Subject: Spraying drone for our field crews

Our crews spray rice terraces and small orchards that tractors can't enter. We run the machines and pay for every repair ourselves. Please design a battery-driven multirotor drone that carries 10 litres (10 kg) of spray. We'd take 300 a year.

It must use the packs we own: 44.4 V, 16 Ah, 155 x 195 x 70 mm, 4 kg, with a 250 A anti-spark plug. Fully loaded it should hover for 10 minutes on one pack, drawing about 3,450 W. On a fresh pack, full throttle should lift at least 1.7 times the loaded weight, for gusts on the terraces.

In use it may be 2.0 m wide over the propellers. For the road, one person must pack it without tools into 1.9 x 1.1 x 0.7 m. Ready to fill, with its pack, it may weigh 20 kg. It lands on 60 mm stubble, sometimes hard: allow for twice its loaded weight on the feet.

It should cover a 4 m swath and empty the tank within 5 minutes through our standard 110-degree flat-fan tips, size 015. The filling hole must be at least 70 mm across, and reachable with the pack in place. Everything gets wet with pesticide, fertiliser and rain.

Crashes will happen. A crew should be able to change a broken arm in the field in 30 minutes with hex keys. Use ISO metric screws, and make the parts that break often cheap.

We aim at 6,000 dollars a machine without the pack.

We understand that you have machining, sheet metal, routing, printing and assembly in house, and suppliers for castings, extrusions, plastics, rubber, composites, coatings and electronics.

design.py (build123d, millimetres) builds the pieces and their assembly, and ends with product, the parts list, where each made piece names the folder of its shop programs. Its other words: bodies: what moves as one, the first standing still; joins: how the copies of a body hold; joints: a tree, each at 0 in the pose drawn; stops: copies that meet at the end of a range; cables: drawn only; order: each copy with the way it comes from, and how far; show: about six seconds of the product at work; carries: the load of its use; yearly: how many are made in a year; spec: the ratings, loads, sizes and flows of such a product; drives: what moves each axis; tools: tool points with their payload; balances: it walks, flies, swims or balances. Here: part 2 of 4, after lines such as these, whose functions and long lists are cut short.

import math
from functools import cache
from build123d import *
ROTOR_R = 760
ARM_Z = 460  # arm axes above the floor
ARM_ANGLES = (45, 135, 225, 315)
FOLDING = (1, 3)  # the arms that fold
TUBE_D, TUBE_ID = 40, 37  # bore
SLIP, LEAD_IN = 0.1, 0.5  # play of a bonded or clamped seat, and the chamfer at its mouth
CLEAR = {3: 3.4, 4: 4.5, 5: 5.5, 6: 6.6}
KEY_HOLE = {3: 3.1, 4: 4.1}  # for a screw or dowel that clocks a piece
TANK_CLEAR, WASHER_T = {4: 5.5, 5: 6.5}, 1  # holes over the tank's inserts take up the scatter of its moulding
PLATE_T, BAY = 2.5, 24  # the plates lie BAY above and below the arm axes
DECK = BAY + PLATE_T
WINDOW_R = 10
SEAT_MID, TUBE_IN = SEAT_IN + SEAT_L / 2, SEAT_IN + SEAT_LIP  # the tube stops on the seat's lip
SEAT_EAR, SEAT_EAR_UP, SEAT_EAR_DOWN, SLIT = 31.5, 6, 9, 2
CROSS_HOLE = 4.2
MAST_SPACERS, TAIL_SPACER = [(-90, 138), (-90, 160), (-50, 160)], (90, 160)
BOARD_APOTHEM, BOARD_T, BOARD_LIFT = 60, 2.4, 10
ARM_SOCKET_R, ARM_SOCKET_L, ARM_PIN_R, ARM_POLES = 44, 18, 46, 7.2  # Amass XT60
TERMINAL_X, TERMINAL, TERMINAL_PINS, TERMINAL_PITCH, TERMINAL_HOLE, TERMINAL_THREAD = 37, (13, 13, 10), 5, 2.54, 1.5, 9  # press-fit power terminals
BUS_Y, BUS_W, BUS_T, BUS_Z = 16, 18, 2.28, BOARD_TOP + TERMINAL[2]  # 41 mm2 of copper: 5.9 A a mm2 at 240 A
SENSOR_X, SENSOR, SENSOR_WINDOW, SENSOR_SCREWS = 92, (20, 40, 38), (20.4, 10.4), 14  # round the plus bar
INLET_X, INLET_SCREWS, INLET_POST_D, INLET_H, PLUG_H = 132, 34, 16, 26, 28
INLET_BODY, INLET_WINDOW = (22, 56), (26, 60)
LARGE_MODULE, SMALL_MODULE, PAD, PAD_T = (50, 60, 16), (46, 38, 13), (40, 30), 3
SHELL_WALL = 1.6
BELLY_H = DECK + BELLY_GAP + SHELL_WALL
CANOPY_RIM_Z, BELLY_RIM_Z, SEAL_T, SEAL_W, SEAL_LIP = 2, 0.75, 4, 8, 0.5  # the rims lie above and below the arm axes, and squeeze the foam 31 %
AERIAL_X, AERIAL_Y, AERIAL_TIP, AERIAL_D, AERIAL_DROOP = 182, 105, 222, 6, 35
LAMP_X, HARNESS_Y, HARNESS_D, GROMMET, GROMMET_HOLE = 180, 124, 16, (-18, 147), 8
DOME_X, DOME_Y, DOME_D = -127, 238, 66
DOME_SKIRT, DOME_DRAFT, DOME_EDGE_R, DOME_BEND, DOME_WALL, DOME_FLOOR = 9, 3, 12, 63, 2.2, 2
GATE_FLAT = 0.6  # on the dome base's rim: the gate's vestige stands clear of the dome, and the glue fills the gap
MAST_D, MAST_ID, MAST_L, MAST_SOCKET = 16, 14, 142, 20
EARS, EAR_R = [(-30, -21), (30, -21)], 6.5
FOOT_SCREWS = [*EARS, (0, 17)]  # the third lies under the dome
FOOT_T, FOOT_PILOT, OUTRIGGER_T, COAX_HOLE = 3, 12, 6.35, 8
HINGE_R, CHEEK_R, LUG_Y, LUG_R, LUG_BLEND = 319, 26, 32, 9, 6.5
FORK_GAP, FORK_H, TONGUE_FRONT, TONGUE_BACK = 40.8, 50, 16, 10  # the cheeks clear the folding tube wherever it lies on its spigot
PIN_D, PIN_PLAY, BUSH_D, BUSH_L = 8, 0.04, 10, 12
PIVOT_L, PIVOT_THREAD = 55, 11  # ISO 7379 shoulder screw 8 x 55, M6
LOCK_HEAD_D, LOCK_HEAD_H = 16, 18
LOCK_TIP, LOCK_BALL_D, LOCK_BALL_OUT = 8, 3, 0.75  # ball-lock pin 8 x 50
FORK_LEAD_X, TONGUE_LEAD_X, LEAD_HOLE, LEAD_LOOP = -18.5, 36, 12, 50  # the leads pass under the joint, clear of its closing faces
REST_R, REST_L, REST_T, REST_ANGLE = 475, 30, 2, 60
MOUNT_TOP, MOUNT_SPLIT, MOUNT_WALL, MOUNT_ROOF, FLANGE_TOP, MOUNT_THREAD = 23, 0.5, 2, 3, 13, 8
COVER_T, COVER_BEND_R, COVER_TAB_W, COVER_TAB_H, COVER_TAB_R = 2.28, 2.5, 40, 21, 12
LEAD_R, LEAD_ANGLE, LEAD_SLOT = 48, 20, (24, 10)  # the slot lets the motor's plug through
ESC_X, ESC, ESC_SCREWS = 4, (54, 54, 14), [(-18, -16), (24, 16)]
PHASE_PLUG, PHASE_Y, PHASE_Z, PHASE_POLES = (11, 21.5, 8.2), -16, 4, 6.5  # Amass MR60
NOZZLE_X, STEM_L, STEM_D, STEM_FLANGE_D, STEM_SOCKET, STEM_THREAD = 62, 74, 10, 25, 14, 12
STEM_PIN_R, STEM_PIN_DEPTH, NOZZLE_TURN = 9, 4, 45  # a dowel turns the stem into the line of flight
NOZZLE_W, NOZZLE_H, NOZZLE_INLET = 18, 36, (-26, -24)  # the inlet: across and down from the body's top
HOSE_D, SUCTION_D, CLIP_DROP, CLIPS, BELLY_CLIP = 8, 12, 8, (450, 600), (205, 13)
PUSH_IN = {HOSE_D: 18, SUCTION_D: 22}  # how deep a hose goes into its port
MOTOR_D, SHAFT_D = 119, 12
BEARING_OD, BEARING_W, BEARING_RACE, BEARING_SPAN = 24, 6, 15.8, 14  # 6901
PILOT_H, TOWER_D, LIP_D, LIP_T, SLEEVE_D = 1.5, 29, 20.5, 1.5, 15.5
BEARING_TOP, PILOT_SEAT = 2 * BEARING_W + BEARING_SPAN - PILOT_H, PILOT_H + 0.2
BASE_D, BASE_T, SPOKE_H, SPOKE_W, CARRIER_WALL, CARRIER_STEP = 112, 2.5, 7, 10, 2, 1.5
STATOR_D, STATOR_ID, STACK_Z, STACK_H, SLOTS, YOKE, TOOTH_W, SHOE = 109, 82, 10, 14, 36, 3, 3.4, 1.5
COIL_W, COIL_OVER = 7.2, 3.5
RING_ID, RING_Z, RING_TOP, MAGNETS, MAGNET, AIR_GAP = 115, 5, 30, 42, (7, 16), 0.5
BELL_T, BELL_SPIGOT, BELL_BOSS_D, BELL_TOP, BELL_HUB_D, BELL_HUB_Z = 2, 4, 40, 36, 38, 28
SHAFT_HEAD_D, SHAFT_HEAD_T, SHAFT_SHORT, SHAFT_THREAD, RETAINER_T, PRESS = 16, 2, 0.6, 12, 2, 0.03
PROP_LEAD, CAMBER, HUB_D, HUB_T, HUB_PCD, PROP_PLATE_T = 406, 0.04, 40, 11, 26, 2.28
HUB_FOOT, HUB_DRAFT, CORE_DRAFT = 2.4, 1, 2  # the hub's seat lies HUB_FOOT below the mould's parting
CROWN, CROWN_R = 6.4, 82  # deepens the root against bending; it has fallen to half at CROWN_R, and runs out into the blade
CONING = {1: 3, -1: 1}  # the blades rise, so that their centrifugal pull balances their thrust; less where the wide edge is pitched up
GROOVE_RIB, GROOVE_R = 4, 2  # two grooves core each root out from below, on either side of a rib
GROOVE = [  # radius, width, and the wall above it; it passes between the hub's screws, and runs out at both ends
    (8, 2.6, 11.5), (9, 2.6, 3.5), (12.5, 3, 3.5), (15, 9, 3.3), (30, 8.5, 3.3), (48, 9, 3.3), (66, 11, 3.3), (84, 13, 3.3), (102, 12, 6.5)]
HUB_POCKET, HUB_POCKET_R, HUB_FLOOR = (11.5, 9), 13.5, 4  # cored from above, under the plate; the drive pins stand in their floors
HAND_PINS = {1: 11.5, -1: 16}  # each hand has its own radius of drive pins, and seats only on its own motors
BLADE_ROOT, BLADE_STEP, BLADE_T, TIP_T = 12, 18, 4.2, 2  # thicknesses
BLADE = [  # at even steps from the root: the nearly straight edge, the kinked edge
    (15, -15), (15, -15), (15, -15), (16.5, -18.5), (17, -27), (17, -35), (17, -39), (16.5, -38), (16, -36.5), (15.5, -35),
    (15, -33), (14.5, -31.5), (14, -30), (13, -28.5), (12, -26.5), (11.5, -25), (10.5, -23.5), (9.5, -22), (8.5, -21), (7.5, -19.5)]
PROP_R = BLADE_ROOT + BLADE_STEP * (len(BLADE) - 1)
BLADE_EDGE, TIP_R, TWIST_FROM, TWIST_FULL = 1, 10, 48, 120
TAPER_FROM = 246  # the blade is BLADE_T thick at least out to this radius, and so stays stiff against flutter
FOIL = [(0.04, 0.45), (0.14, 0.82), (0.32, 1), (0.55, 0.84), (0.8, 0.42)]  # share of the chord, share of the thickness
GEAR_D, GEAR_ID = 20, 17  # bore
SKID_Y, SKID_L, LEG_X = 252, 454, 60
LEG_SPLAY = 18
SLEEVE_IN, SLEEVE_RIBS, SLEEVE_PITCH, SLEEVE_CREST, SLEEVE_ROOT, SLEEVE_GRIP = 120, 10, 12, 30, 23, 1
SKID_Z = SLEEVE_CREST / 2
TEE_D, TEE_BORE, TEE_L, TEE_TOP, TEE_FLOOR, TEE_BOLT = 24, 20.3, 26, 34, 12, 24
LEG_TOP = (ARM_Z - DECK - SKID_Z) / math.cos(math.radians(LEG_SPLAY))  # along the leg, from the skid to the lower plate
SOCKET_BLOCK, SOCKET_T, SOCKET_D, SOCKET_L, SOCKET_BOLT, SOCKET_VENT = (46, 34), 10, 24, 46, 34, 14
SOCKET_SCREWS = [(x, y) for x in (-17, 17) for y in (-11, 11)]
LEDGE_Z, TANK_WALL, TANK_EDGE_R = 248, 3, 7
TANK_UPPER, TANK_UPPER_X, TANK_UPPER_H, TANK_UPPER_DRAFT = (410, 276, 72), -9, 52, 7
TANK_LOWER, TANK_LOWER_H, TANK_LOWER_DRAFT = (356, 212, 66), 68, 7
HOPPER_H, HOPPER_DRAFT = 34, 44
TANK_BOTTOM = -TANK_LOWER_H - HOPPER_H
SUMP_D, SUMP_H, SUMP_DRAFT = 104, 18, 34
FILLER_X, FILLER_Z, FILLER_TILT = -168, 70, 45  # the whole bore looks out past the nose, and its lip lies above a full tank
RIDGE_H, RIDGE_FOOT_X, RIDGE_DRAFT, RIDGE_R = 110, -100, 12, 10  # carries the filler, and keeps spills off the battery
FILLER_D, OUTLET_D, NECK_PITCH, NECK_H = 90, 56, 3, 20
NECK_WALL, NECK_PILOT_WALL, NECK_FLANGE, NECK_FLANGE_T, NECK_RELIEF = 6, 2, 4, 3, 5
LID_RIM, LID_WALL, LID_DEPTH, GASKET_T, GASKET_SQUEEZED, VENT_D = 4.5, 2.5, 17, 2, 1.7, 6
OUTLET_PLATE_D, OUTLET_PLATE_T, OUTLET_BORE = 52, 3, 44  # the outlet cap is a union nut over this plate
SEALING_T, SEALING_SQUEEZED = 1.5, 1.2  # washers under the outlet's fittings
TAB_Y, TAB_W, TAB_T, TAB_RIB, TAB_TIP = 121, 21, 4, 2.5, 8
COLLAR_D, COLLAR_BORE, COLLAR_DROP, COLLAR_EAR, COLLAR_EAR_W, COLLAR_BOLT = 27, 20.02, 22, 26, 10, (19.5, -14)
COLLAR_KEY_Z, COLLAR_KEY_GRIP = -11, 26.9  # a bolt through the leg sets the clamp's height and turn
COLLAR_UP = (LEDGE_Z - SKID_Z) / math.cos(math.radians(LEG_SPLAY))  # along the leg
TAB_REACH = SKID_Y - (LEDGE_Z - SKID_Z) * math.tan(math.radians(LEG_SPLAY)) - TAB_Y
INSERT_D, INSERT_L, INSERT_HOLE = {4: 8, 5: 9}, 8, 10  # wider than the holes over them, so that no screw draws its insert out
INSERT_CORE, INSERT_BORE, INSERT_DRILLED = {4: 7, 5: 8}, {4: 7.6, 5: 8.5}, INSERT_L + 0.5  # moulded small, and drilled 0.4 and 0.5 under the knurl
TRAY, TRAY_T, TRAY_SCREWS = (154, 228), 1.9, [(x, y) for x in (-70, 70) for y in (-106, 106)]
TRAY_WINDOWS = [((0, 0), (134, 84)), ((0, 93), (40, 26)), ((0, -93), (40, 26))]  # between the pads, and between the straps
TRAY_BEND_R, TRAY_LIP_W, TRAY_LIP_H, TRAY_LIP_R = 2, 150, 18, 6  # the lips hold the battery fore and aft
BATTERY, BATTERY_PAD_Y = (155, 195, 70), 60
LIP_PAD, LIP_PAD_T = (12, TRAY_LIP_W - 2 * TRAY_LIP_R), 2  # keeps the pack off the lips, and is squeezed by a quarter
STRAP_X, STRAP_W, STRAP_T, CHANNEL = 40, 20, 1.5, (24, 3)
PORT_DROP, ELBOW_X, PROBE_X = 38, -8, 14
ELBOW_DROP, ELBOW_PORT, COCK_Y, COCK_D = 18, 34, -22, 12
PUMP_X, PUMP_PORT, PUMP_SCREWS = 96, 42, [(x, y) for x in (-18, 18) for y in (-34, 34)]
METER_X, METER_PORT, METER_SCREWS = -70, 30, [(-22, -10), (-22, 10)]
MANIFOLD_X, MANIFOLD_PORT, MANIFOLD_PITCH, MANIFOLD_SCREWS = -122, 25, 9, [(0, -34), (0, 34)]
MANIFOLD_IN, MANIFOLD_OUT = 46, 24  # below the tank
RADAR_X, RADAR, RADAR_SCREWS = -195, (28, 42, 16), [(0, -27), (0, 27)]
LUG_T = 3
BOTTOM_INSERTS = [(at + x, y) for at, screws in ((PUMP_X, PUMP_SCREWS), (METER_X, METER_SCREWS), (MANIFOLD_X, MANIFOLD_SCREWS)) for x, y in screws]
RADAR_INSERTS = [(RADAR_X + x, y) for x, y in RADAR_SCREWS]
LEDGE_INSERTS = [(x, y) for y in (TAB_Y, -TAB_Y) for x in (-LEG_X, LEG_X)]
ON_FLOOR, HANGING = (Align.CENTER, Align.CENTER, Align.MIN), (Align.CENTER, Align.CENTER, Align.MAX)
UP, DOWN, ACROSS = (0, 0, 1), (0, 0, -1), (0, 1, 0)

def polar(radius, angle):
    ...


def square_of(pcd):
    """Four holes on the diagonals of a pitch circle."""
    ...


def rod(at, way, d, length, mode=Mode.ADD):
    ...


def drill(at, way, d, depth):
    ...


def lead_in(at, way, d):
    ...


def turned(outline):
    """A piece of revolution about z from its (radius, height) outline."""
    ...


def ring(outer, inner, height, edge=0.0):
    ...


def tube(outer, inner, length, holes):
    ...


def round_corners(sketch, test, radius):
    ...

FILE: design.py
def make_stator_core():
    with BuildPart() as core:
        with BuildSketch(Plane.XY.offset(STACK_Z)):
            Circle(STATOR_D / 2)
            Circle(STATOR_D / 2 - SHOE, mode=Mode.SUBTRACT)
            with PolarLocations(STATOR_D / 2, SLOTS, 180 / SLOTS):
                Rectangle(4 * SHOE, 2, mode=Mode.SUBTRACT)
            with PolarLocations(STATOR_ID / 2, SLOTS):
                Rectangle((STATOR_D - STATOR_ID - SHOE) / 2, TOOTH_W, align=(Align.MIN, Align.CENTER))
            Circle(STATOR_ID / 2 + YOKE)
            Circle(STATOR_ID / 2, mode=Mode.SUBTRACT)
        extrude(amount=STACK_H)
    return core.part


def make_winding():  # a coil on each tooth, linked underneath
    inner, outer = STATOR_ID / 2 + YOKE + 0.3, STATOR_D / 2 - SHOE - 0.4
    with BuildPart() as coil:
        with BuildSketch(Plane.YZ.offset(inner)):
            with Locations((0, STACK_Z + STACK_H / 2)):
                SlotOverall(STACK_H + 2 * COIL_OVER, COIL_W, rotation=90)
                Rectangle(TOOTH_W, STACK_H, mode=Mode.SUBTRACT)
        extrude(amount=outer - inner)
    with BuildPart() as winding:
        with Locations((0, 0, STACK_Z - COIL_OVER - 1)):
            add(ring(2 * LEAD_R + 4, 2 * LEAD_R - 4, 2))
        with PolarLocations(0, SLOTS):
            add(coil.part)
    return winding.part


def make_magnet_ring():
    with BuildPart() as rotor:
        with Locations((0, 0, RING_Z)):
            add(ring(MOTOR_D, RING_ID, RING_TOP - RING_Z))
        with BuildSketch(Plane.XY.offset(STACK_Z + STACK_H / 2)):  # magnets
            with PolarLocations(STATOR_D / 2 + AIR_GAP, MAGNETS):
                Rectangle((RING_ID - STATOR_D) / 2, MAGNET[0], align=(Align.MIN, Align.CENTER))
        extrude(amount=MAGNET[1] / 2, both=True)
    return rotor.part


# ================================================================ propellers
def blade_stations(hand):
    """From root to tip: radius, the two edges as (y, z), thickness, camber, share of the root's shape. Both hands have one outline; hand 1 is pitched to turn anticlockwise, -1 clockwise."""
    for k, edges in enumerate(BLADE):
        r = BLADE_ROOT + k * BLADE_STEP
        share = min(max((r - TWIST_FROM) / (TWIST_FULL - TWIST_FROM), 0), 1)
        blend = share**2 * (3 - 2 * share)
        slope = hand * PROP_LEAD / (2 * math.pi * max(r, TWIST_FULL)) * blend
        root = 1 / (1 + (r / CROWN_R) ** 6)
        rise = (1 - root) * r * math.tan(math.radians(CONING[hand]))
        yield r, *((y, rise + y * slope) for y in edges), TIP_T + (BLADE_T - TIP_T) * min(1, (PROP_R - r) / (PROP_R - TAPER_FROM)), CAMBER * (edges[0] - edges[1]) * blend, root


def camber_line(r, straight, kinked, camber, s):
    """The point of a section's camber line at the share s of its chord."""
    return Vector(r, *straight) * (1 - s) + Vector(r, *kinked) * s + Vector(0, 0, 4 * camber * s * (1 - s))


def foil(hand, r, straight, kinked, thickness, camber, root):
    """A blade section with blunt edges; toward the hub it becomes a deep half oval, flat underneath."""
    even = max(0.0, 1 - r / TWIST_FULL)
    shares = [(0, 0), *(FOIL if hand > 0 else [(1 - s, h) for s, h in FOIL[::-1]]), (1, 0)]
    swell = lambda s, h: (1 - even) * h + even * math.sqrt(4 * s * (1 - s))
    upper, depth = 0.75 - 0.3 * even, thickness - BLADE_EDGE
    top, bottom = ([camber_line(r, straight, kinked, camber, s) + Vector(0, 0, side * (BLADE_EDGE / 2 + height * (flat + (1 - flat) * swell(s, h)))) for s, h in shares]
                   for side, height, flat in ((1, upper * depth + root * CROWN, 0), (-1, (1 - upper) * depth, root)))
    curves = [Edge.make_spline(points, parameters=[s for s, _ in shares]) for points in (top, bottom)]
    return Wire([curves[0], Edge.make_line(top[-1], bottom[-1]), curves[1], Edge.make_line(bottom[0], top[0])])


def groove_section(back, side, r, width, wall):
    """A groove beside the rib, on that side; its roof follows the blade's back."""
    inner, outer = (back @ (0.5 + side * (GROOVE_RIB / 2 + w) / back.length) for w in (0, width))
    flare = math.copysign(HUB_T * math.tan(math.radians(CORE_DRAFT)), outer.Y - inner.Y)
    roof = [(p.Y, p.Z - wall) for p in (inner, outer)]
    mouth = [(y + way * flare, z - HUB_T) for (y, z), way in zip(roof, (-1, 1))]
    outline = Wire.make_polygon([(r, *p) for p in (mouth[0], *roof, mouth[1])])
    return outline.fillet_2d(min(GROOVE_R, width / 3), outline.vertices().sort_by(Axis.Z)[2:])


@cache
def root_grooves(hand):  # of both blades
    backs = [foil(hand, *station).edges().sort_by(SortBy.LENGTH)[-1] for station in blade_stations(hand)]
    pair = [Solid.make_loft([groove_section(backs[round((row[0] - BLADE_ROOT) / BLADE_STEP)], side, *row) for row in GROOVE], ruled=True) for side in (1, -1)]
    return [groove.rotate(Axis.Z, turn) for turn in (0, 180) for groove in pair]


@cache
def propeller_body(hand):  # hub and blades, without the grooves
    with BuildPart() as blade:
        add(Solid.make_loft([foil(hand, *station) for station in blade_stations(hand)]))
        with BuildSketch():
            for y, inward in zip(BLADE[-1], (-1, 1)):
                with Locations((PROP_R + 1, y - 2 * inward)):
                    Rectangle(2 * TIP_R, 2 * TIP_R)
                with Locations((PROP_R + 1 - TIP_R, y + inward * (TIP_R - 2))):
                    Circle(TIP_R, mode=Mode.SUBTRACT)
        extrude(amount=40, both=True, mode=Mode.SUBTRACT)
    with BuildPart() as prop:
        top = HUB_T - HUB_FOOT
        add(turned([(0, -HUB_FOOT), (HUB_D / 2, -HUB_FOOT), (HUB_D / 2, 0), (HUB_D / 2 - top * math.tan(math.radians(HUB_DRAFT)), top), (0, top)]), rotation=(0, 0, 90))
        with PolarLocations(0, 2):
            add(blade.part, clean=False)
        with BuildSketch(Plane.XY.offset(top)):
            with PolarLocations(HUB_POCKET_R, 2, 90):
                SlotOverall(*HUB_POCKET, rotation=90)
        extrude(amount=HUB_FLOOR - HUB_T, taper=CORE_DRAFT, mode=Mode.SUBTRACT, clean=False)
        with BuildSketch():
            Circle((SHAFT_D + SLIP) / 2)
            with Locations(*square_of(HUB_PCD)):
                Circle(CLEAR[4] / 2)
            with PolarLocations(HAND_PINS[hand], 2, 90):
                Circle(3.2 / 2)
        extrude(amount=HUB_T, both=True, mode=Mode.SUBTRACT, clean=False)
        lead_in((0, 0, -HUB_FOOT), UP, SHAFT_D + SLIP)
    return prop.part


def propeller(hand):  # balanced on a mandrel within 0.05 g at the tip, by sanding the heavier blade
    with BuildPart() as prop:
        add(propeller_body(hand), clean=False)
        add(root_grooves(hand), mode=Mode.SUBTRACT, clean=False)
    return prop.part


def make_left_propeller():
    return propeller(1)


def make_right_propeller():
    return propeller(-1)


def make_propeller_plate():
    with BuildPart() as plate:
        with BuildSketch():
            Circle(HUB_D / 2 - 1)
            Circle(SHAFT_D / 2 + 0.2, mode=Mode.SUBTRACT)
            with Locations(*square_of(HUB_PCD)):
                Circle(CLEAR[4] / 2, mode=Mode.SUBTRACT)
        extrude(amount=PROP_PLATE_T)
    return plate.part


# ================================================================ landing gear; z runs up the leg, y outward
LEG = (LEG_TOP - SOCKET_T - TEE_FLOOR, [(TEE_BOLT - TEE_FLOOR, ACROSS, CLEAR[3], True), (COLLAR_UP + COLLAR_KEY_Z - TEE_FLOOR, DOWN, KEY_HOLE[3], True),
                                        (LEG_TOP - SOCKET_BOLT - TEE_FLOOR, DOWN, CLEAR[4], True)])
SKID = (SKID_L, [(SKID_L / 2 + x, ACROSS, CLEAR[3], True) for x in (-LEG_X, LEG_X)])


def level(drop=0.0):
    """The level plane through a leg fitting's origin, or that far below it."""
    return Plane((0, 0, 0), (1, 0, 0), (0, *polar(1, 90 - LEG_SPLAY))).offset(-drop)


def make_leg():
    return tube(GEAR_D, GEAR_ID, *LEG)


def make_skid():
    return tube(GEAR_D, GEAR_ID, *SKID)


def make_leg_socket():
    with BuildPart() as socket:
        with BuildSketch(Plane.XY.offset(-SOCKET_T)):
            RectangleRounded(*SOCKET_BLOCK, 5)
        extrude(amount=2 * SOCKET_T)
        split(bisect_by=level(), keep=Keep.BOTTOM)
        rod((0, 0, -SOCKET_L), UP, SOCKET_D, SOCKET_L - SOCKET_T)
        drill((0, 0, -SOCKET_L), UP, GEAR_D + SLIP, SOCKET_L - SOCKET_T)
        lead_in((0, 0, -SOCKET_L), UP, GEAR_D + SLIP)
        Hole(SOCKET_VENT / 2)
        drill((-SOCKET_D, 0, -SOCKET_BOLT), (1, 0, 0), CROSS_HOLE, 2 * SOCKET_D)
        for at in SOCKET_SCREWS:
            drill(level().from_local_coords(at), -level().z_dir, 4, 2 * SOCKET_T)
    return socket.part


def make_tee():
    with BuildPart() as tee:
        rod((-TEE_L / 2, 0, 0), (1, 0, 0), TEE_D + 0.6, TEE_L)
        rod((0, 0, 0), UP, TEE_D, TEE_TOP)
        drill((-TEE_L / 2, 0, 0), (1, 0, 0), TEE_BORE, TEE_L)
        drill((0, 0, TEE_FLOOR), UP, TEE_BORE, TEE_TOP)
        drill((0, 0, 0), UP, GEAR_ID, TEE_TOP)
        for mouth, way in (((-TEE_L / 2, 0, 0), (1, 0, 0)), ((TEE_L / 2, 0, 0), (-1, 0, 0)), ((0, 0, TEE_TOP), DOWN)):
            lead_in(mouth, way, TEE_BORE)
        for z in (0, TEE_BOLT):
            drill((0, -TEE_D, z), ACROSS, CLEAR[3], 2 * TEE_D)
    return tee.part


SLEEVE_L = (SLEEVE_RIBS - 1) * SLEEVE_PITCH + 4


def make_foot_sleeve():  # along x from its open end
    crest, root, bore = SLEEVE_CREST / 2, SLEEVE_ROOT / 2, (GEAR_D - SLEEVE_GRIP) / 2
    ribs = [p for k in range(SLEEVE_RIBS) for x in [2 + k * SLEEVE_PITCH] for p in ((x - 4.5, root), (x - 1, crest), (x + 1, crest), (x + 4.5, root))]
    with BuildPart() as sleeve:
        with BuildSketch():
            depth = SKID_L / 2 - SLEEVE_IN
            Polygon((0, bore + 0.6), (0, crest - 1), *ribs[1:-1], (SLEEVE_L, crest - 1), (SLEEVE_L, 0), (depth, 0), (depth, bore), (1.5, bore), align=None)
        revolve(axis=Axis.X)
    return sleeve.part


def tank_clamp_blank():  # a slit collar with a ribbed, level tab
    cos, sin = polar(1, LEG_SPLAY)
    reach, top = (TAB_REACH + TAB_TIP) * cos, (TAB_REACH + TAB_TIP) * sin + 2
    with BuildPart() as clamp:
        for outline in ("collar", "tab", "ears"):
            with BuildSketch(Plane.XY.offset(top)):
                if outline == "collar":
                    Circle(COLLAR_D / 2 + 0.4)
                elif outline == "tab":
                    RectangleRounded(TAB_W, reach, 4, align=(Align.CENTER, Align.MAX))
                else:
                    Rectangle(COLLAR_EAR_W + 1, COLLAR_EAR, align=(Align.CENTER, Align.MIN))
            extrude(amount=-top - COLLAR_DROP, taper=0.8)
        split(bisect_by=level(), keep=Keep.BOTTOM)
        with BuildSketch(Plane.YZ):
            tip = level(TAB_T + 1).from_local_coords((0, -TAB_REACH - TAB_TIP - 4))
            Polygon((-COLLAR_D / 2 - 1, -COLLAR_DROP), (tip.Y, tip.Z), (tip.Y, -COLLAR_DROP), align=None)
        extrude(amount=TAB_W, both=True, mode=Mode.SUBTRACT)
        with BuildSketch(Plane.XY.offset(-COLLAR_DROP)):
            Rectangle(TAB_W - 2 * TAB_RIB - 0.6, reach + COLLAR_D / 2, align=(Align.CENTER, Align.MAX))
            Circle(COLLAR_D / 2 - 0.2, mode=Mode.SUBTRACT)
        hollow = extrude(amount=top + COLLAR_DROP, taper=0.8, mode=Mode.PRIVATE)
        add(hollow.split(level(TAB_T), keep=Keep.BOTTOM), mode=Mode.SUBTRACT)
        with Locations((0, 0, -COLLAR_DROP)):
            Cone(GEAR_D / 2 - 0.3, GEAR_D / 2 - 0.7, COLLAR_DROP + 8, align=ON_FLOOR, mode=Mode.SUBTRACT)
        with BuildSketch(Plane.XY.offset(-COLLAR_DROP)):
            Rectangle(SLIT + 0.6, 2 * COLLAR_EAR, align=(Align.CENTER, Align.MIN))
        extrude(amount=COLLAR_DROP, taper=0.8, mode=Mode.SUBTRACT)
    return clamp.part


def make_tank_clamp():
    with BuildPart() as clamp:
        add(tank_clamp_blank())
        Hole(COLLAR_BORE / 2)
        drill((-COLLAR_EAR_W, *COLLAR_BOLT), (1, 0, 0), CLEAR[4], 2 * COLLAR_EAR_W)
        drill((-COLLAR_D, 0, COLLAR_KEY_Z), (1, 0, 0), KEY_HOLE[3], 2 * COLLAR_D)
        drill(level().from_local_coords((0, -TAB_REACH)), -level().z_dir, TANK_CLEAR[5], TAB_T)
    return clamp.part


# ================================================================ tank, from its ledge
FILLER_FACE = Pos(FILLER_X, 0, FILLER_Z) * Rot(0, -FILLER_TILT, 0)  # the faces that the necks stand on, z outward
OUTLET_FACE = Pos(0, 0, TANK_BOTTOM - SUMP_H) * Rot(180, 0, 0)
TANK_POCKETS = [*(((x, y, 0), UP, 5) for x, y in LEDGE_INSERTS), *(((x, y, TANK_UPPER_H), DOWN, 4) for x, y in TRAY_SCREWS),
                *(((x, y, TANK_BOTTOM), UP, 4) for x, y in BOTTOM_INSERTS), *(((x, y, 0), UP, 4) for x, y in RADAR_INSERTS)]


def neck_hole(d):
    return d - 2 * (NECK_WALL - NECK_PILOT_WALL)


def tank_storey(size, z, rise, draft, shrink):
    """A drafted block from the outline at z, with its sides drawn in."""
    with BuildPart() as block:
        with BuildSketch(Plane.XY.offset(z)):
            RectangleRounded(size[0] - 2 * shrink, size[1] - 2 * shrink, size[2] - shrink)
        extrude(amount=rise, taper=draft)
    return block.part


@cache
def tank_body(wall):
    """The closed tank as it leaves the mould, or the room inside a wall of that thickness."""
    slant = lambda angle: wall / math.cos(math.radians(angle))
    lean = lambda angle, height: height * math.tan(math.radians(angle))
    knee = lean(TANK_LOWER_DRAFT, TANK_LOWER_H)
    knee_lift = wall * math.tan(math.radians(HOPPER_DRAFT - TANK_LOWER_DRAFT) / 2) * math.cos(math.radians(TANK_LOWER_DRAFT)) + wall * math.sin(math.radians(TANK_LOWER_DRAFT))
    knee_z = knee_lift - TANK_LOWER_H
    at_height = lambda part, z: part.edges().filter_by(lambda e: abs(e.bounding_box().min.Z - z) < 0.01 and e.bounding_box().size.Z < 0.01)
    with BuildPart() as body:
        with Locations((TANK_UPPER_X, 0)):
            add(tank_storey(TANK_UPPER, wall, RIDGE_H + 10, TANK_UPPER_DRAFT, slant(TANK_UPPER_DRAFT) + lean(TANK_UPPER_DRAFT, wall)))
        with BuildSketch(Plane.XZ) as side:  # the filler's slope, the ridge and the battery's deck
            slope = [(FILLER_X + (z - FILLER_Z) / math.tan(math.radians(FILLER_TILT)), z) for z in (-20, RIDGE_H)]
            Polygon(*slope, (RIDGE_FOOT_X - lean(RIDGE_DRAFT, RIDGE_H - TANK_UPPER_H), RIDGE_H), (RIDGE_FOOT_X, TANK_UPPER_H), (TANK_UPPER[0], TANK_UPPER_H), (TANK_UPPER[0], -20), align=None)
            round_corners(side, lambda v: v.Y > 0 and v.X < 0, RIDGE_R)
            if wall:
                offset(amount=-wall)
        extrude(amount=TANK_UPPER[1], both=True, mode=Mode.INTERSECT)
        flanks = body.faces().filter_by(lambda f: abs(f.normal_at().Z - math.sin(math.radians(TANK_UPPER_DRAFT))) < 0.001)
        fillet(at_height(body, wall) + [e for e in flanks.edges() if e.bounding_box().min.Z > wall + 1], TANK_EDGE_R - wall)
        add(tank_storey(TANK_LOWER, wall, knee_z - wall, TANK_LOWER_DRAFT, slant(TANK_LOWER_DRAFT) - lean(TANK_LOWER_DRAFT, wall)))
        add(tank_storey(TANK_LOWER, knee_z, TANK_BOTTOM + wall - knee_z, HOPPER_DRAFT, slant(TANK_LOWER_DRAFT) + knee - lean(TANK_LOWER_DRAFT, knee_lift)))
        fillet(at_height(body, knee_z) + at_height(body, TANK_BOTTOM + wall), 2 * TANK_EDGE_R - wall)
        fillet([e for e in at_height(body, wall) if abs(e.center().Y) < TANK_LOWER[1] / 2 + 1 and abs(e.center().X) < TANK_LOWER[0] / 2 + 1], 2 + wall)
        with BuildSketch(Plane.XY.offset(TANK_BOTTOM + wall)):
            Circle(SUMP_D / 2 - slant(SUMP_DRAFT) + lean(SUMP_DRAFT, wall))
        extrude(amount=-SUMP_H, taper=SUMP_DRAFT)
        fillet(at_height(body, TANK_BOTTOM + wall - SUMP_H), TANK_EDGE_R - wall)
        fillet(at_height(body, TANK_BOTTOM + wall).filter_by(lambda e: e.bounding_box().size.X > SUMP_D / 2 and e.bounding_box().size.Y > SUMP_D / 2), 2 + wall)
        with BuildSketch(Plane.XZ):  # the battery straps pass here, under the tray
            floor, depth = CHANNEL[0] / 2 + wall / 4, CHANNEL[1]
            with Locations((-STRAP_X, TANK_UPPER_H - depth - wall), (STRAP_X, TANK_UPPER_H - depth - wall)):
                Polygon((-floor, 0), (floor, 0), (floor + 4 * depth, 2 * depth), (-floor - 4 * depth, 2 * depth), align=None)
        extrude(amount=TANK_UPPER[1], both=True, mode=Mode.SUBTRACT)
        for at, way, size in TANK_POCKETS:  # for the threaded inserts
            with Locations(Plane(at, z_dir=way)):
                add(insert_boss(INSERT_CORE[size], wall), mode=Mode.SUBTRACT)
    return body.part


def insert_boss(d, wall):
    with BuildPart(mode=Mode.PRIVATE) as boss:
        Cylinder(d / 2 + wall, INSERT_HOLE + wall, align=ON_FLOOR)
        if wall:
            fillet(boss.edges().sort_by(Axis.Z)[-1], wall)
    return boss.part


def make_tank():
    with BuildPart() as tank:
        add(tank_body(0))
        add(tank_body(TANK_WALL), mode=Mode.SUBTRACT)
        for face, d in ((FILLER_FACE, FILLER_D), (OUTLET_FACE, OUTLET_D)):
            drill(face.position, -Plane(face).z_dir, neck_hole(d), TANK_WALL + 1)
        for at, way, size in TANK_POCKETS:
            drill(at, way, INSERT_BORE[size], INSERT_DRILLED)
    return tank.part

def neck_outline(d):
    """The outside of a neck above and below its welding face."""
    core, flange, pilot = d / 2 - 2, d / 2 + NECK_FLANGE, neck_hole(d) / 2 - 0.1
    return ([(core, NECK_H), (d / 2, NECK_H - 2), (d / 2, NECK_FLANGE_T + NECK_RELIEF), (core, NECK_FLANGE_T + NECK_RELIEF), (core, NECK_FLANGE_T), (flange, NECK_FLANGE_T)],
            [(pilot - 0.6, -TANK_WALL), (pilot, 0.6 - TANK_WALL), (pilot, 0), (flange, 0)])


def neck(d):
    """A threaded neck whose flange is spin-welded to the tank."""
    upper, lower = neck_outline(d)
    return turned([(d / 2 - NECK_WALL, NECK_H), *upper, *lower[::-1], (d / 2 - NECK_WALL, -TANK_WALL)])


def make_filler_neck():  # M90 x 3
    return neck(FILLER_D)


def make_tank_neck():  # M56 x 3, under the sump
    return neck(OUTLET_D)


def lid_outline(d):
    r = d / 2 + LID_RIM
    return [(r - 1, -LID_DEPTH), (r, 1 - LID_DEPTH), (r, LID_WALL - 1), (r - 1, LID_WALL)]


def lid(d, hole):
    """A knurled screw cap with a hole in its top; the inside of that is z = 0, and it opens downward."""
    relief = d / 2 + 0.5
    return turned([(hole / 2, 0), (relief, 0), (relief, -NECK_RELIEF), (d / 2, -NECK_RELIEF), (d / 2, -LID_DEPTH), *lid_outline(d), (hole / 2, LID_WALL)])


def make_filler_cap():  # M90 x 3
    return lid(FILLER_D, VENT_D)


def make_outlet_cap():  # M56 x 3 union nut
    return lid(OUTLET_D, OUTLET_BORE)


def make_outlet_plate():  # stays still, with its hose and lead, while the nut turns
    with BuildPart() as plate:
        Cylinder(OUTLET_PLATE_D / 2, OUTLET_PLATE_T, align=ON_FLOOR)
        for x, d in ((ELBOW_X, 16.5), (PROBE_X, 8.3)):
            drill((x, 0, 0), UP, d, OUTLET_PLATE_T)
    return plate.part


def make_filler_gasket():
    return ring(FILLER_D - 1, FILLER_D - 2 * NECK_WALL, GASKET_T)


def make_cap_gasket():
    return ring(OUTLET_PLATE_D, OUTLET_BORE, GASKET_T)


def tray_plan():
    with BuildSketch() as plan:
        RectangleRounded(*TRAY, 8)
        with Locations(*TRAY_SCREWS):
            Circle(TANK_CLEAR[4] / 2, mode=Mode.SUBTRACT)
        with GridLocations(2 * STRAP_X, BATTERY[1] + STRAP_T, 2, 2):
            SlotOverall(STRAP_W + 6, 4, mode=Mode.SUBTRACT)
        for at, size in TRAY_WINDOWS:
            with Locations(at):
                RectangleRounded(*size, WINDOW_R, mode=Mode.SUBTRACT)
    return plan.sketch


def make_battery_tray():
    edge, bend = TRAY[0] / 2, TRAY_T + TRAY_BEND_R
    with BuildPart() as tray:
        with BuildSketch(Plane.YZ.offset(edge)):
            Rectangle(TRAY_LIP_W, TRAY_T, align=(Align.CENTER, Align.MIN))
        revolve(axis=Axis((edge, 0, bend), (0, -1, 0)), revolution_arc=90)
        with BuildSketch(Plane.YZ.offset(edge + TRAY_BEND_R)) as lip:
            with Locations((0, bend)):
                Rectangle(TRAY_LIP_W, TRAY_LIP_H - bend, align=(Align.CENTER, Align.MIN))
            fillet(lip.vertices().group_by(Axis.Y)[-1], TRAY_LIP_R)
        extrude(amount=TRAY_T)
        mirror(about=Plane.YZ)
        extrude(tray_plan(), TRAY_T)
    return tray.part


def pad(length, width, thickness=PAD_T):
    with BuildPart() as foam:
        with BuildSketch():
            RectangleRounded(length, width, 4)
        extrude(amount=thickness)
    return foam.part


def make_battery_pad():
    return pad(BATTERY[0] - 10, 36)


def make_lip_pad():
    return pad(*LIP_PAD, LIP_PAD_T)


def make_module_pad():
    return pad(*PAD)


# ================================================================ satellite antennas
DOME_REBATE = DOME_D / 2 - 1.3


def make_dome():
    with BuildPart() as dome:
        with BuildSketch(Plane.XZ):
            with BuildLine():
                crowns = []
                for wall in (0, DOME_WALL):
                    waist = (DOME_D / 2 - 0.5 - wall, DOME_SKIRT)
                    end = JernArc(waist, polar(1, 90 + DOME_DRAFT), DOME_EDGE_R - wall, DOME_BEND - DOME_DRAFT) @ 1
                    radius = end.X / math.cos(math.radians(DOME_BEND))
                    crowns.append((waist, CenterArc((0, end.Y - polar(radius, DOME_BEND)[1]), radius, DOME_BEND, 90 - DOME_BEND) @ 1))
                Line(crowns[0][1], crowns[1][1])
                Polyline(crowns[0][0], (DOME_D / 2, 0), (DOME_REBATE, 0), (DOME_REBATE, DOME_FLOOR), (DOME_D / 2 - DOME_WALL - 0.1, DOME_FLOOR), crowns[1][0])
            make_face()
        revolve(axis=Axis.Z)
    return dome.part


MAST_BORE, DOME_BASE_R = MAST_D / 2 + SLIP, DOME_REBATE - SLIP
DOME_GATE_X = DOME_BASE_R - GATE_FLAT


def make_dome_base():
    with BuildPart() as base:
        add(turned([(COAX_HOLE / 2, 0), (MAST_BORE, 0), (MAST_BORE + 0.15, 4 + LEAD_IN - MAST_SOCKET), (MAST_BORE + 0.15 + LEAD_IN, 4 - MAST_SOCKET), (MAST_BORE + 1.8, 4 - MAST_SOCKET), (MAST_BORE + 2.1, -1.5),
                    (MAST_BORE + 3.6, 0), (DOME_BASE_R, 0), (DOME_BASE_R, DOME_FLOOR), (COAX_HOLE / 2, DOME_FLOOR)]))
        split(bisect_by=Plane.YZ.offset(DOME_GATE_X), keep=Keep.BOTTOM)
    return base.part


def make_mast():
    return tube(MAST_D, MAST_ID, MAST_L, [])


def make_mast_foot():
    with BuildPart() as foot:
        with BuildSketch():
            Polygon(*FOOT_SCREWS, align=None)
            offset(amount=EAR_R)
            with Locations(*FOOT_SCREWS):
                Circle(CLEAR[3] / 2, mode=Mode.SUBTRACT)
        extrude(amount=FOOT_T)
        Cone(MAST_BORE + 2.6, MAST_BORE + 2, MAST_SOCKET, align=ON_FLOOR)
        with Locations((0, 0, FOOT_T)):
            Cone(MAST_BORE, MAST_BORE + 0.2, MAST_SOCKET - FOOT_T, align=ON_FLOOR, mode=Mode.SUBTRACT)
        lead_in((0, 0, MAST_SOCKET), DOWN, 2 * MAST_BORE + 0.3)
        Cone(FOOT_PILOT / 2 - 0.3, FOOT_PILOT / 2 - 0.15, OUTRIGGER_T + 0.5, align=HANGING)  # locates the foot, and lines the lead's hole
        with Locations((0, 0, FOOT_T)):
            Cone(COAX_HOLE / 2 - 0.1, COAX_HOLE / 2, FOOT_T + OUTRIGGER_T + 0.5, align=HANGING, mode=Mode.SUBTRACT)
    return foot.part


OUTRIGGER_ROOTS = [(x - DOME_X, y - DOME_Y) for x, y in MAST_SPACERS]


def make_outrigger():  # from the mast's axis
    with BuildPart() as arm:
        with BuildSketch():
            (x0, y0), (x1, y1), last = OUTRIGGER_ROOTS
            Polygon(EARS[0], (x0, y0), (x1 + 2 * EAR_R, y1), last, *FOOT_SCREWS[1:], align=None)  # notched round the leg's seal
            offset(amount=EAR_R)
            Circle(FOOT_PILOT / 2, mode=Mode.SUBTRACT)
            with Locations(*FOOT_SCREWS):
                Circle(1.5, mode=Mode.SUBTRACT)
            with Locations(*OUTRIGGER_ROOTS):
                Circle(CLEAR[4] / 2, mode=Mode.SUBTRACT)
        extrude(amount=OUTRIGGER_T)
    return arm.part


# ================================================================ bought parts
def make_screw(standard, d, length):
    """ISO 4762 cap screw or ISO 7380 button head, with its key socket."""
    key = {"ISO4762": {3: 2.5, 4: 3}, "ISO7380": {3: 2, 4: 2.5, 5: 3, 6: 4}}[standard][d]
    if standard == "ISO4762":
        r, h = {3: 2.75, 4: 3.5}[d], d
        head = [(r, 0), (r, 0.9 * h), (r - 0.1 * h, h)]
    else:
        r, h = min(0.95 * d, 5.25), 0.55 * d
        head = [(r, 0), (r, 0.15 * h), (0.9 * r, 0.4 * h), (0.42 * r, h)]
    with BuildPart() as screw:
        add(turned([(0, -length), (0.38 * d, -length), (d / 2, 0.12 * d - length), (d / 2, 0), *head, (0, h)]))
        with BuildSketch(Plane.XY.offset(h)):
            RegularPolygon(key / 2, 6, major_radius=False)
        extrude(amount=-0.55 * h, mode=Mode.SUBTRACT)
    return screw.part


def hexagon(flats, height, bore):
    with BuildPart() as nut:
        with BuildSketch():
            RegularPolygon(flats / 2, 6, major_radius=False)
            Circle(bore / 2, mode=Mode.SUBTRACT)
        extrude(amount=height)
    return nut.part


def make_lock_nut(d):  # ISO 10511
    flats = {3: 5.5, 4: 7, 6: 10}[d]
    with BuildPart() as nut:
        add(hexagon(flats, 0.8 * d, d))
        add(ring(flats - 0.4, d, d + 1))
    return nut.part


def make_insert(d):  # drawn as it sits in its hole: the knurl, which is melted 0.2 deeper into the wall, is left off
    with BuildPart() as insert:
        Cylinder(INSERT_BORE[d] / 2 + PRESS, INSERT_L, align=HANGING)
        Hole(d / 2)
    return insert.part


def make_dowel(d, length):  # ISO 2338
    return turned([(0, 0), (0.4 * d, 0), (d / 2, 0.1 * d), (d / 2, length - 0.1 * d), (0.4 * d, length), (0, length)])


def make_pivot():  # ISO 7379 shoulder screw, from under its head
    r = (PIN_D - PIN_PLAY) / 2
    with BuildPart() as pivot:
        add(turned([(0, -5.5), (6.5, -5.5), (6.5, 0), (r, 0), (r, PIVOT_L), (3, PIVOT_L), (3, PIVOT_L + PIVOT_THREAD), (0, PIVOT_L + PIVOT_THREAD)]))
        with BuildSketch(Plane.XY.offset(-5.5)):
            RegularPolygon(2, 6, major_radius=False)
        extrude(amount=3.3, mode=Mode.SUBTRACT)
    return pivot.part


LOCK_BALL_X, LOCK_BALL_Z = PIN_D / 2 + LOCK_BALL_OUT - LOCK_BALL_D / 2, -FORK_H - LOCK_BALL_D / 2


def make_lock_pin():  # from under its head; the button on top lets the balls in
    r, head, tip = (PIN_D - PIN_PLAY) / 2, LOCK_HEAD_D / 2, -FORK_H - LOCK_TIP
    with BuildPart() as pin:
        add(turned([(0, tip), (r - 1, tip), (r, tip + 1.5), (r, 0), (head - 1, 0), (head - 1, 2), (r + 1, 4), (r + 1, LOCK_HEAD_H - 8), (head, LOCK_HEAD_H - 6), (head, LOCK_HEAD_H - 3),
                    (r, LOCK_HEAD_H - 3), (r, LOCK_HEAD_H), (0, LOCK_HEAD_H)]))
        drill((-PIN_D, 0, LOCK_BALL_Z), (1, 0, 0), LOCK_BALL_D + PIN_PLAY, 2 * PIN_D)
    return pin.part


def make_lock_ball():
    with BuildPart() as ball:
        Sphere(LOCK_BALL_D / 2)
    return ball.part


def make_rest_pad():  # bonded on the side of an arm, about the arm's axis
    with BuildPart() as rest:
        with BuildSketch(Plane.XY * Pos(0, -TUBE_D / 2)):
            Rectangle(REST_L, REST_T, align=(Align.CENTER, Align.MAX))
        revolve(axis=Axis.X, revolution_arc=REST_ANGLE)
    return rest.part


def make_lead_grommet():  # from the face that its flange lies on
    r = LEAD_HOLE / 2
    return turned([(r, -2), (r + 2, -2), (r + 2, 0), (r, 0), (r, 11), (r - 0.5, 12), (r - 1, 11), (r - 1, -1)])


def case(size, radius=4, edge=1.5):
    with BuildPart() as box:
        with BuildSketch():
            RectangleRounded(size[0], size[1], radius)
        extrude(amount=size[2])
        chamfer(box.edges().group_by(Axis.Z)[-1], edge)
    return box.part


def make_speed_controller():
    with BuildPart() as esc:
        with Locations((ESC_X, 0)):
            add(case(ESC))
        for x, y in ESC_SCREWS:
            drill((x, y, 0), UP, 3, 6)
        with Locations((ESC_X + ESC[0] / 2, PHASE_Y, PHASE_Z)):
            add(socket_shell(*PHASE_PLUG))
    return esc.part


def make_module(size):  # a cased board with a row of keyed sockets in each end
    with BuildPart() as module:
        add(case(size))
        with Locations((0, 0, size[2] / 2)), GridLocations(size[0], 10, 2, int(size[1] // 12)):
            Box(2, 7.5, 4.5, mode=Mode.SUBTRACT)
    return module.part


def keyed(length, width, height):
    """A connector body along x from 0, on z = 0, with two corners cut off."""
    with BuildPart(mode=Mode.PRIVATE) as body:
        Box(length, width, height, align=(Align.MIN, Align.CENTER, Align.MIN))
        chamfer(body.edges().filter_by(Axis.X).group_by(Axis.Y)[-1], height / 4)
    return body.part


def socket_shell(length, width, height):
    with BuildPart(mode=Mode.PRIVATE) as socket:
        add(keyed(length, width, height))
        with Locations((length - 8, 0, 1)):
            add(keyed(8, width - 2, height - 2), mode=Mode.SUBTRACT)
    return socket.part


def cable_plug(length, width, height):
    with BuildPart() as plug:
        add(keyed(length, width, height))
        with Locations((-7.5, 0, 1)):
            add(keyed(7.5, width - 2 + PRESS, height - 2))
    return plug.part


def make_arm_socket():
    return socket_shell(ARM_SOCKET_L, 15.6, 8.2)


def make_arm_plug():
    return cable_plug(12, 15.6, 8.2)


def make_phase_plug():
    return cable_plug(*PHASE_PLUG)


def make_board_terminal():
    with BuildPart() as terminal:
        Box(*TERMINAL, align=ON_FLOOR)
        drill((0, 0, TERMINAL[2]), DOWN, 6, TERMINAL_THREAD)
        with GridLocations(TERMINAL_PITCH, TERMINAL_PITCH, TERMINAL_PINS, TERMINAL_PINS):
            Cylinder((TERMINAL_HOLE + PRESS) / 2, BOARD_T + 1, align=HANGING)  # square pins, 1.6 over the corners that bite the plating, are drawn round
    return terminal.part


def make_current_sensor():  # stands on the lower plate
    with BuildPart() as sensor:
        add(case(SENSOR, 2, 1))
        with Locations((0, 0, BUS_Z + BUS_T / 2 + BAY)):
            Box(SENSOR[0], *SENSOR_WINDOW, mode=Mode.SUBTRACT)
        for y in (-SENSOR_SCREWS, SENSOR_SCREWS):
            drill((0, y, 0), UP, 3, 7)
    return sensor.part


INLET_POST_H, INLET_CONTACTS = BUS_Z + DECK, ((BUS_Y, 16), (-BUS_Y, 14))  # the two contacts' shrouds differ, which keys the plug


def make_power_inlet():  # hangs under the lower plate; its insulated posts rise through it to the bus bars
    with BuildPart() as inlet:
        with BuildSketch():
            RectangleRounded(INLET_BODY[0], 2 * INLET_SCREWS + 10, 4)
        extrude(amount=-6)
        with BuildSketch():
            RectangleRounded(*INLET_BODY, 4)
        extrude(amount=-INLET_H)
        for y, d in INLET_CONTACTS:
            rod((0, y, 0), UP, INLET_POST_D, INLET_POST_H)
            drill((0, y, INLET_POST_H), DOWN, 6, TERMINAL_THREAD)
            drill((0, y, -INLET_H), UP, d, 16)
        for y in (-INLET_SCREWS, INLET_SCREWS):
            drill((0, y, 0), DOWN, 3, 6)
    return inlet.part


def make_battery_plug():
    with BuildPart() as plug:
        with BuildSketch():
            RectangleRounded(*INLET_BODY, 4)
        extrude(amount=-PLUG_H)
        for y, d in INLET_CONTACTS:
            rod((0, y, 0), UP, d, 15)
    return plug.part


def harness_nose(grow=0.0):
    """The keyed round nose of a harness socket, below z = 0."""
    with BuildPart(mode=Mode.PRIVATE) as nose:
        Cylinder((HARNESS_D + grow) / 2, 9, align=HANGING)
        split(bisect_by=Plane.YZ.offset(HARNESS_D / 2 - 1.5), keep=Keep.BOTTOM)
    return nose.part


def make_harness_socket():  # from the belly's underside
    with BuildPart() as socket:
        rod((0, 0, 0), UP, HARNESS_D, 10)
        rod((0, 0, 0), DOWN, HARNESS_D + 8, 3)
        with Locations((0, 0, -3)):
            add(harness_nose())
    return socket.part


HARNESS_PLUG_L = 34


def make_harness_plug():
    with BuildPart() as plug:
        add(turned([(0, 0), (11, 0), (11, -13), (9, -14), (9, -26), (7, -HARNESS_PLUG_L), (0, -HARNESS_PLUG_L)]))
        add(harness_nose(-PRESS), mode=Mode.SUBTRACT)
    return plug.part


def make_battery():
    with BuildPart() as battery:
        Box(*BATTERY, align=ON_FLOOR)
        fillet(battery.edges(), 5)
    return battery.part


def make_strap():  # round battery and tray, from the tray's underside
    height = TRAY_T + PAD_T + BATTERY[2]
    with BuildPart() as strap:
        with BuildSketch(Plane.YZ) as loop:
            with Locations((0, height / 2)):
                Rectangle(BATTERY[1] + 2 * STRAP_T, height + 2 * STRAP_T)
                fillet(loop.vertices().group_by(Axis.Y)[-1], 5 + STRAP_T)
        extrude(amount=STRAP_W / 2, both=True)
        with BuildSketch(Plane.YZ) as inside:
            with Locations((0, height / 2)):
                Rectangle(BATTERY[1], height)
                fillet(inside.vertices().group_by(Axis.Y)[-1], 5)
        extrude(amount=STRAP_W / 2, both=True, mode=Mode.SUBTRACT)
        with Locations((0, BATTERY[1] / 2 + STRAP_T, height / 2)):  # the buckle
            Box(STRAP_W + 6, 3, 14, align=(Align.CENTER, Align.MIN, Align.CENTER))
    return strap.part


def make_patch_antenna():
    with BuildPart() as antenna:
        Cylinder(27, 3, align=ON_FLOOR)
        Box(36, 36, 10, align=ON_FLOOR)
    return antenna.part


def make_aerial():  # hangs from the belly's underside
    reach = (AERIAL_TIP - AERIAL_X - 2) / math.cos(math.radians(AERIAL_DROOP))
    with BuildPart() as aerial:
        rod((0, 0, 0), UP, 6, 7)
        rod((0, 0, 0), DOWN, 10, 12)
        with Locations((0, 0, -12)):
            Sphere(5.5)
        rod((0, 0, -12), (math.cos(math.radians(AERIAL_DROOP)), 0, -math.sin(math.radians(AERIAL_DROOP))), AERIAL_D, reach)
    return aerial.part


def make_status_lamp():
    return turned([(0, -12), (6, -11), (10, -7), (11, 0), (6, 0), (6, 9), (0, 9)])


def make_grommet():  # about the middle of the wall
    r, t = GROMMET_HOLE / 2, SHELL_WALL / 2
    return turned([(1.5, -t - 2), (r + 1, -t - 2), (r + 2, -t), (r, -t), (r, t), (r + 0.8, t), (r - 0.5, t + 2), (1.5, t + 2)])


def make_lead_bush():  # lines the phase leads' way through mount and motor base, from the roof's underside
    length, width = LEAD_SLOT
    with BuildPart() as bush:
        for size, height in (((length + 4, width + 3), -1.5), (LEAD_SLOT, MOUNT_ROOF), ((18, 6), MOUNT_ROOF + BASE_T)):
            with BuildSketch():
                SlotOverall(*size, rotation=90)
            extrude(amount=height)
        with BuildSketch():
            SlotOverall(16, 4, rotation=90)
        extrude(amount=MOUNT_ROOF + BASE_T, both=True, mode=Mode.SUBTRACT)
    return bush.part


def push_in(at, way, hose, length):
    """A push-in hose port that stands out from a body, with its collet and its passage."""
    mouth = Vector(at) + Vector(way) * length
    rod(at, way, hose + 6, length - 2)
    rod(at, way, hose + 4, length)
    drill(mouth, -Vector(way), hose, PUSH_IN[hose])
    drill(at, way, hose - 3, length)


def lugs(screws):
    """Feet from the middle of a unit out to its screws."""
    for x, y in screws:
        with Locations(Location((x / 2, y / 2, 0), (0, 0, math.degrees(math.atan2(y, x))))):
            Box(math.hypot(x, y), 11, LUG_T, align=HANGING)
        rod((x, y, 0), DOWN, 11, LUG_T)
    for x, y in screws:
        drill((x, y, 0), DOWN, CLEAR[4], LUG_T)


PUMP_MOTOR_X, PUMP_BELL, PUMP_W = 52, (46, 26), 52


def make_pump_body():  # head with its check valves, eccentric housing and stator
    with BuildPart() as pump:
        with BuildSketch(Plane.YZ):
            with Locations((0, -LUG_T)):
                RectangleRounded(PUMP_W, 60, 9, align=(Align.CENTER, Align.MAX))
        extrude(amount=24, both=True)
        rod((0, 0, -PORT_DROP), (1, 0, 0), 32, PUMP_MOTOR_X - 4)
        rod((PUMP_MOTOR_X - 6, 0, -PORT_DROP), (1, 0, 0), PUMP_BELL[0], 5)
        rod((PUMP_MOTOR_X - 1, 0, -PORT_DROP), (1, 0, 0), PUMP_BELL[0] - 7, PUMP_BELL[1] - 4)
        drill((16, 0, -PORT_DROP), (1, 0, 0), 8.1, 70)
        for side, hose in ((1, SUCTION_D), (-1, HOSE_D)):
            push_in((0, 0, -PORT_DROP), (0, side, 0), hose, PUMP_PORT)
        lugs(PUMP_SCREWS)
    return pump.part


def make_pump_rotor():  # along z from the bell's mouth
    r, h = PUMP_BELL[0] / 2, PUMP_BELL[1]
    with BuildPart() as rotor:
        add(turned([(0, -34), (4, -34), (4, h - 3), (r - 3, h - 3), (r - 3, 0), (r, 0), (r, h - 2), (r - 2, h), (0, h)]))
        with PolarLocations(r / 2 + 1, 6):
            Hole(3.5)
    return rotor.part


def make_flow_meter():
    with BuildPart() as meter:
        Box(26, 26, PORT_DROP + 12, align=HANGING)
        fillet(meter.edges().filter_by(Axis.Z), 6)
        for side in (-1, 1):
            push_in((0, 0, -PORT_DROP), (0, side, 0), HOSE_D, METER_PORT)
        lugs(METER_SCREWS)
    return meter.part


def make_manifold():  # one inlet, four outlets
    with BuildPart() as manifold:
        Box(34, 22, MANIFOLD_IN + 9, align=HANGING)
        fillet(manifold.edges().filter_by(Axis.Z), 3)
        for x in (-MANIFOLD_PITCH, MANIFOLD_PITCH):
            for side in (-1, 1):
                push_in((x, 0, -MANIFOLD_OUT), (0, side, 0), HOSE_D, MANIFOLD_PORT)
        push_in((0, 0, -MANIFOLD_IN), ACROSS, HOSE_D, MANIFOLD_PORT)
        drill((-MANIFOLD_PITCH, 0, -MANIFOLD_OUT), (1, 0, 0), 6, 2 * MANIFOLD_PITCH)
        drill((0, 0, -MANIFOLD_IN - 3), UP, 6, MANIFOLD_IN - MANIFOLD_OUT + 3)
        lugs(MANIFOLD_SCREWS)
    return manifold.part


def make_height_radar():
    with BuildPart() as radar:
        Box(*RADAR, align=HANGING)
        fillet(radar.edges().filter_by(Axis.Z), 4)
        lugs(RADAR_SCREWS)
    return radar.part


def make_outlet_elbow():  # a tee on an M16 stud, from its shoulder: suction port one way, drain cock and spout the other
    at = (0, 0, -ELBOW_DROP)
    with BuildPart() as elbow:
        rod((0, 0, 0), UP, 16, 12)
        rod((0, 0, 0), DOWN, 22, 3)
        rod((0, 0, 0), DOWN, 19, ELBOW_DROP + 10)
        rod(at, (0, -1, 0), 16, -COCK_Y)
        rod(at, (0, -1, 0), 10, 28 - COCK_Y)
        rod((0, COCK_Y, -ELBOW_DROP - 10), UP, COCK_D + 6, 20)
        push_in(at, ACROSS, SUCTION_D, ELBOW_PORT)
        drill(at, (0, -1, 0), 7, 28 - COCK_Y)
        drill((0, 0, -ELBOW_DROP - 4), UP, 10, ELBOW_DROP + 16)
        drill((0, COCK_Y, -ELBOW_DROP - 10), UP, COCK_D + 0.06, 17.1)
    return elbow.part


def make_drain_cock():  # about the middle of its passage; shut, with the lever across the spout
    with BuildPart() as cock:
        rod((0, 0, -10.1), UP, COCK_D, 17.1)
        with BuildSketch(Plane.XY.offset(-10.1)):
            with Locations((8, 0)):
                SlotOverall(32, 14)
        extrude(amount=-4)
        drill((-COCK_D, 0, 0), (1, 0, 0), 7, 2 * COCK_D)
    return cock.part


def make_strainer():  # screws on the elbow's stud
    with BuildPart() as strainer:
        add(turned([(8, 0), (11, 0), (11, 10), (10, 34), (0, 34), (0, 32), (8, 32)]))
        with Locations((0, 0, 20)), PolarLocations(9, 8):
            Box(6, 2, 18, mode=Mode.SUBTRACT)
    return strainer.part


def make_level_probe():  # M8 x 0.75, from its shoulder
    return turned([(0, -12), (4, -12), (4, -3), (6, -3), (6, 0), (4, 0), (4, 10), (3, 10), (3, 22), (0, 25)])


def make_breather():  # a duckbill valve that lets air in and no liquid out, from the cap's inner face
    r = VENT_D / 2
    return turned([(1.5, LID_WALL + 1.5), (r + 2, LID_WALL + 1.5), (r + 2, LID_WALL), (r, LID_WALL), (r, 0), (r + 0.7, 0), (r - 0.5, -2), (1.2, -9), (0.5, -9), (1.5, -2)])


BAYONET_D, BAYONET_L, BAYONET_LUG = 14, 10, (18, 4, 3)


def make_nozzle_body():  # with its drip valve and bayonet; it is bolted on the stem's end
    inlet = (0, 0, NOZZLE_INLET[1])
    with BuildPart() as body:
        Box(NOZZLE_W, NOZZLE_W, NOZZLE_H, align=HANGING)
        fillet(body.edges().filter_by(Axis.Z), 4)
        rod((0, 0, -NOZZLE_H), DOWN, BAYONET_D, BAYONET_L)
        with Locations((0, 0, -NOZZLE_H - BAYONET_L / 2)):
            Box(*BAYONET_LUG)
        rod(inlet, (1, 0, 0), 15, 16)
        rod((14, 0, NOZZLE_INLET[1]), (1, 0, 0), 22, 11)
        push_in(inlet, (-1, 0, 0), HOSE_D, -NOZZLE_INLET[0])
        drill((0, 0, 0), DOWN, STEM_D + SLIP, STEM_SOCKET)
        drill((0, -NOZZLE_W, -STEM_SOCKET / 2), ACROSS, KEY_HOLE[3], 2 * NOZZLE_W)
        drill((0, 0, NOZZLE_INLET[1] + 2), DOWN, 5, NOZZLE_H)
    return body.part


def make_nozzle_tip():  # a flat-fan tip keyed in a quarter-turn cap, which stops with the fan across the line of flight
    length, width, height = BAYONET_LUG
    with BuildPart() as tip:
        add(turned([(BAYONET_D / 2 + 0.1, 0), (11.5, 0), (11.5, -12), (5, -14), (4, -19), (0.6, -19), (0.6, -16), (2.5, -BAYONET_L), (BAYONET_D / 2 + 0.1, -BAYONET_L)]))
        with Locations((0, 0, -19)):
            Box(1.2, 12, 4, mode=Mode.SUBTRACT)
        with Locations((0, 0, -BAYONET_L / 2)):  # the lugs enter at y, and are turned to x
            for turn in (0, 30, 60, 90):
                Box(length + 1, width + 0.2, height, rotation=(0, 0, turn), mode=Mode.SUBTRACT)
        Box(width + 0.2, length + 1, BAYONET_L / 2, align=HANGING, mode=Mode.SUBTRACT)
    return tip.part


def make_hose_clip(saddle):  # bonded under the arm by a saddle, or under the belly by a flat foot, at z = 0
    with BuildPart() as clip:
        with BuildSketch(Plane.YZ):
            with Locations((0, -3)):
                Rectangle(14, 6 if saddle else 3, align=(Align.CENTER, Align.MIN))
            with Locations((0, -CLIP_DROP)):
                Circle(HOSE_D / 2 + 2)
                Circle(HOSE_D / 2 + 0.2, mode=Mode.SUBTRACT)
                Rectangle(HOSE_D - 3, HOSE_D, align=(Align.CENTER, Align.MAX), mode=Mode.SUBTRACT)
            if saddle:
                with Locations((0, TUBE_D / 2)):
                    Circle(TUBE_D / 2, mode=Mode.SUBTRACT)
        extrude(amount=7, both=True)
    return clip.part


# ================================================================ places
FLIP = Rot(180, 0, 0)
CENTRE = Pos(0, 0, ARM_Z)
BELLY_RIM = CENTRE * Pos(0, 0, -BELLY_RIM_Z)
ARMS = [CENTRE * Rot(0, 0, a) for a in ARM_ANGLES]
SEATS = [arm * Pos(SEAT_MID, 0, 0) for arm in ARMS]
HINGES = [ARMS[k] * Pos(HINGE_R, 0, 0) for k in FOLDING]
MOUNTS = [arm * Pos(ROTOR_R, 0, 0) for arm in ARMS]
MOTORS = [mount * Pos(0, 0, MOUNT_TOP) for mount in MOUNTS]
PROPS = [motor * Pos(0, 0, BELL_TOP + HUB_FOOT) * Rot(0, 0, 90) for motor in MOTORS]
COVER_Z = MOUNT_SPLIT - COVER_T
LEAD_BUSHES = [mount * Rot(0, 0, LEAD_ANGLE) * Pos(LEAD_R, 0, MOUNT_TOP - MOUNT_ROOF) for mount in MOUNTS]
STEMS = [mount * Pos(NOZZLE_X, 0, COVER_Z) * Rot(0, 0, way * NOZZLE_TURN) for mount, way in zip(MOUNTS, (-1, 1, -1, 1))]
NOZZLES = [stem * Pos(0, 0, -STEM_L) for stem in STEMS]
HANDS = (-1, 1, -1, 1)  # the folding arms' rotors turn anticlockwise, so that their reaction holds the arms open
LOCKS = [hinge * Pos(0, -LUG_Y, FORK_H / 2) for hinge in HINGES]
SIDES = [Rot(0, 0, 0), Rot(0, 0, 180)]
SKIDS = [side * Pos(0, SKID_Y, SKID_Z) * Rot(LEG_SPLAY, 0, 0) for side in SIDES]
LEGS = [skid * Pos(x, 0, 0) for skid in SKIDS for x in (-LEG_X, LEG_X)]
TANK_CLAMPS = [leg * Pos(0, 0, COLLAR_UP) for leg in LEGS]
TANK = Pos(0, 0, LEDGE_Z)
TANK_TOP, UNDER_TANK = TANK * Pos(0, 0, TANK_UPPER_H), TANK * Pos(0, 0, TANK_BOTTOM)
FILLER = TANK * FILLER_FACE * Pos(0, 0, NECK_H + GASKET_SQUEEZED)  # the inside of the cap's top
OUTLET = UNDER_TANK * Pos(0, 0, -SUMP_H - NECK_H - GASKET_SQUEEZED - OUTLET_PLATE_T)  # the outlet plate's underside
ELBOW, PROBE = (OUTLET * Pos(x, 0, -SEALING_SQUEEZED) for x in (ELBOW_X, PROBE_X))
COCK = ELBOW * Pos(0, COCK_Y, -ELBOW_DROP)
HARNESSES = [CENTRE * side * Pos(0, HARNESS_Y, -BELLY_H) for side in SIDES]
BELLY_CLIPS = [(BELLY_CLIP[0], side * BELLY_CLIP[1]) for side in (1, -1, 1, -1)]  # on each arm, to the side away from the battery
MASTS = [CENTRE * Pos(DOME_X, y, -BELLY_H) * Rot(0, 0, turn) for y, turn in ((DOME_Y, 0), (-DOME_Y, 180))]
BEARING_ZS = (BEARING_TOP - BEARING_W, -PILOT_H)
TO_X, TO_Y = Rot(0, 90, 0), Rot(-90, 0, 0)  # turn z to +x, and to +y
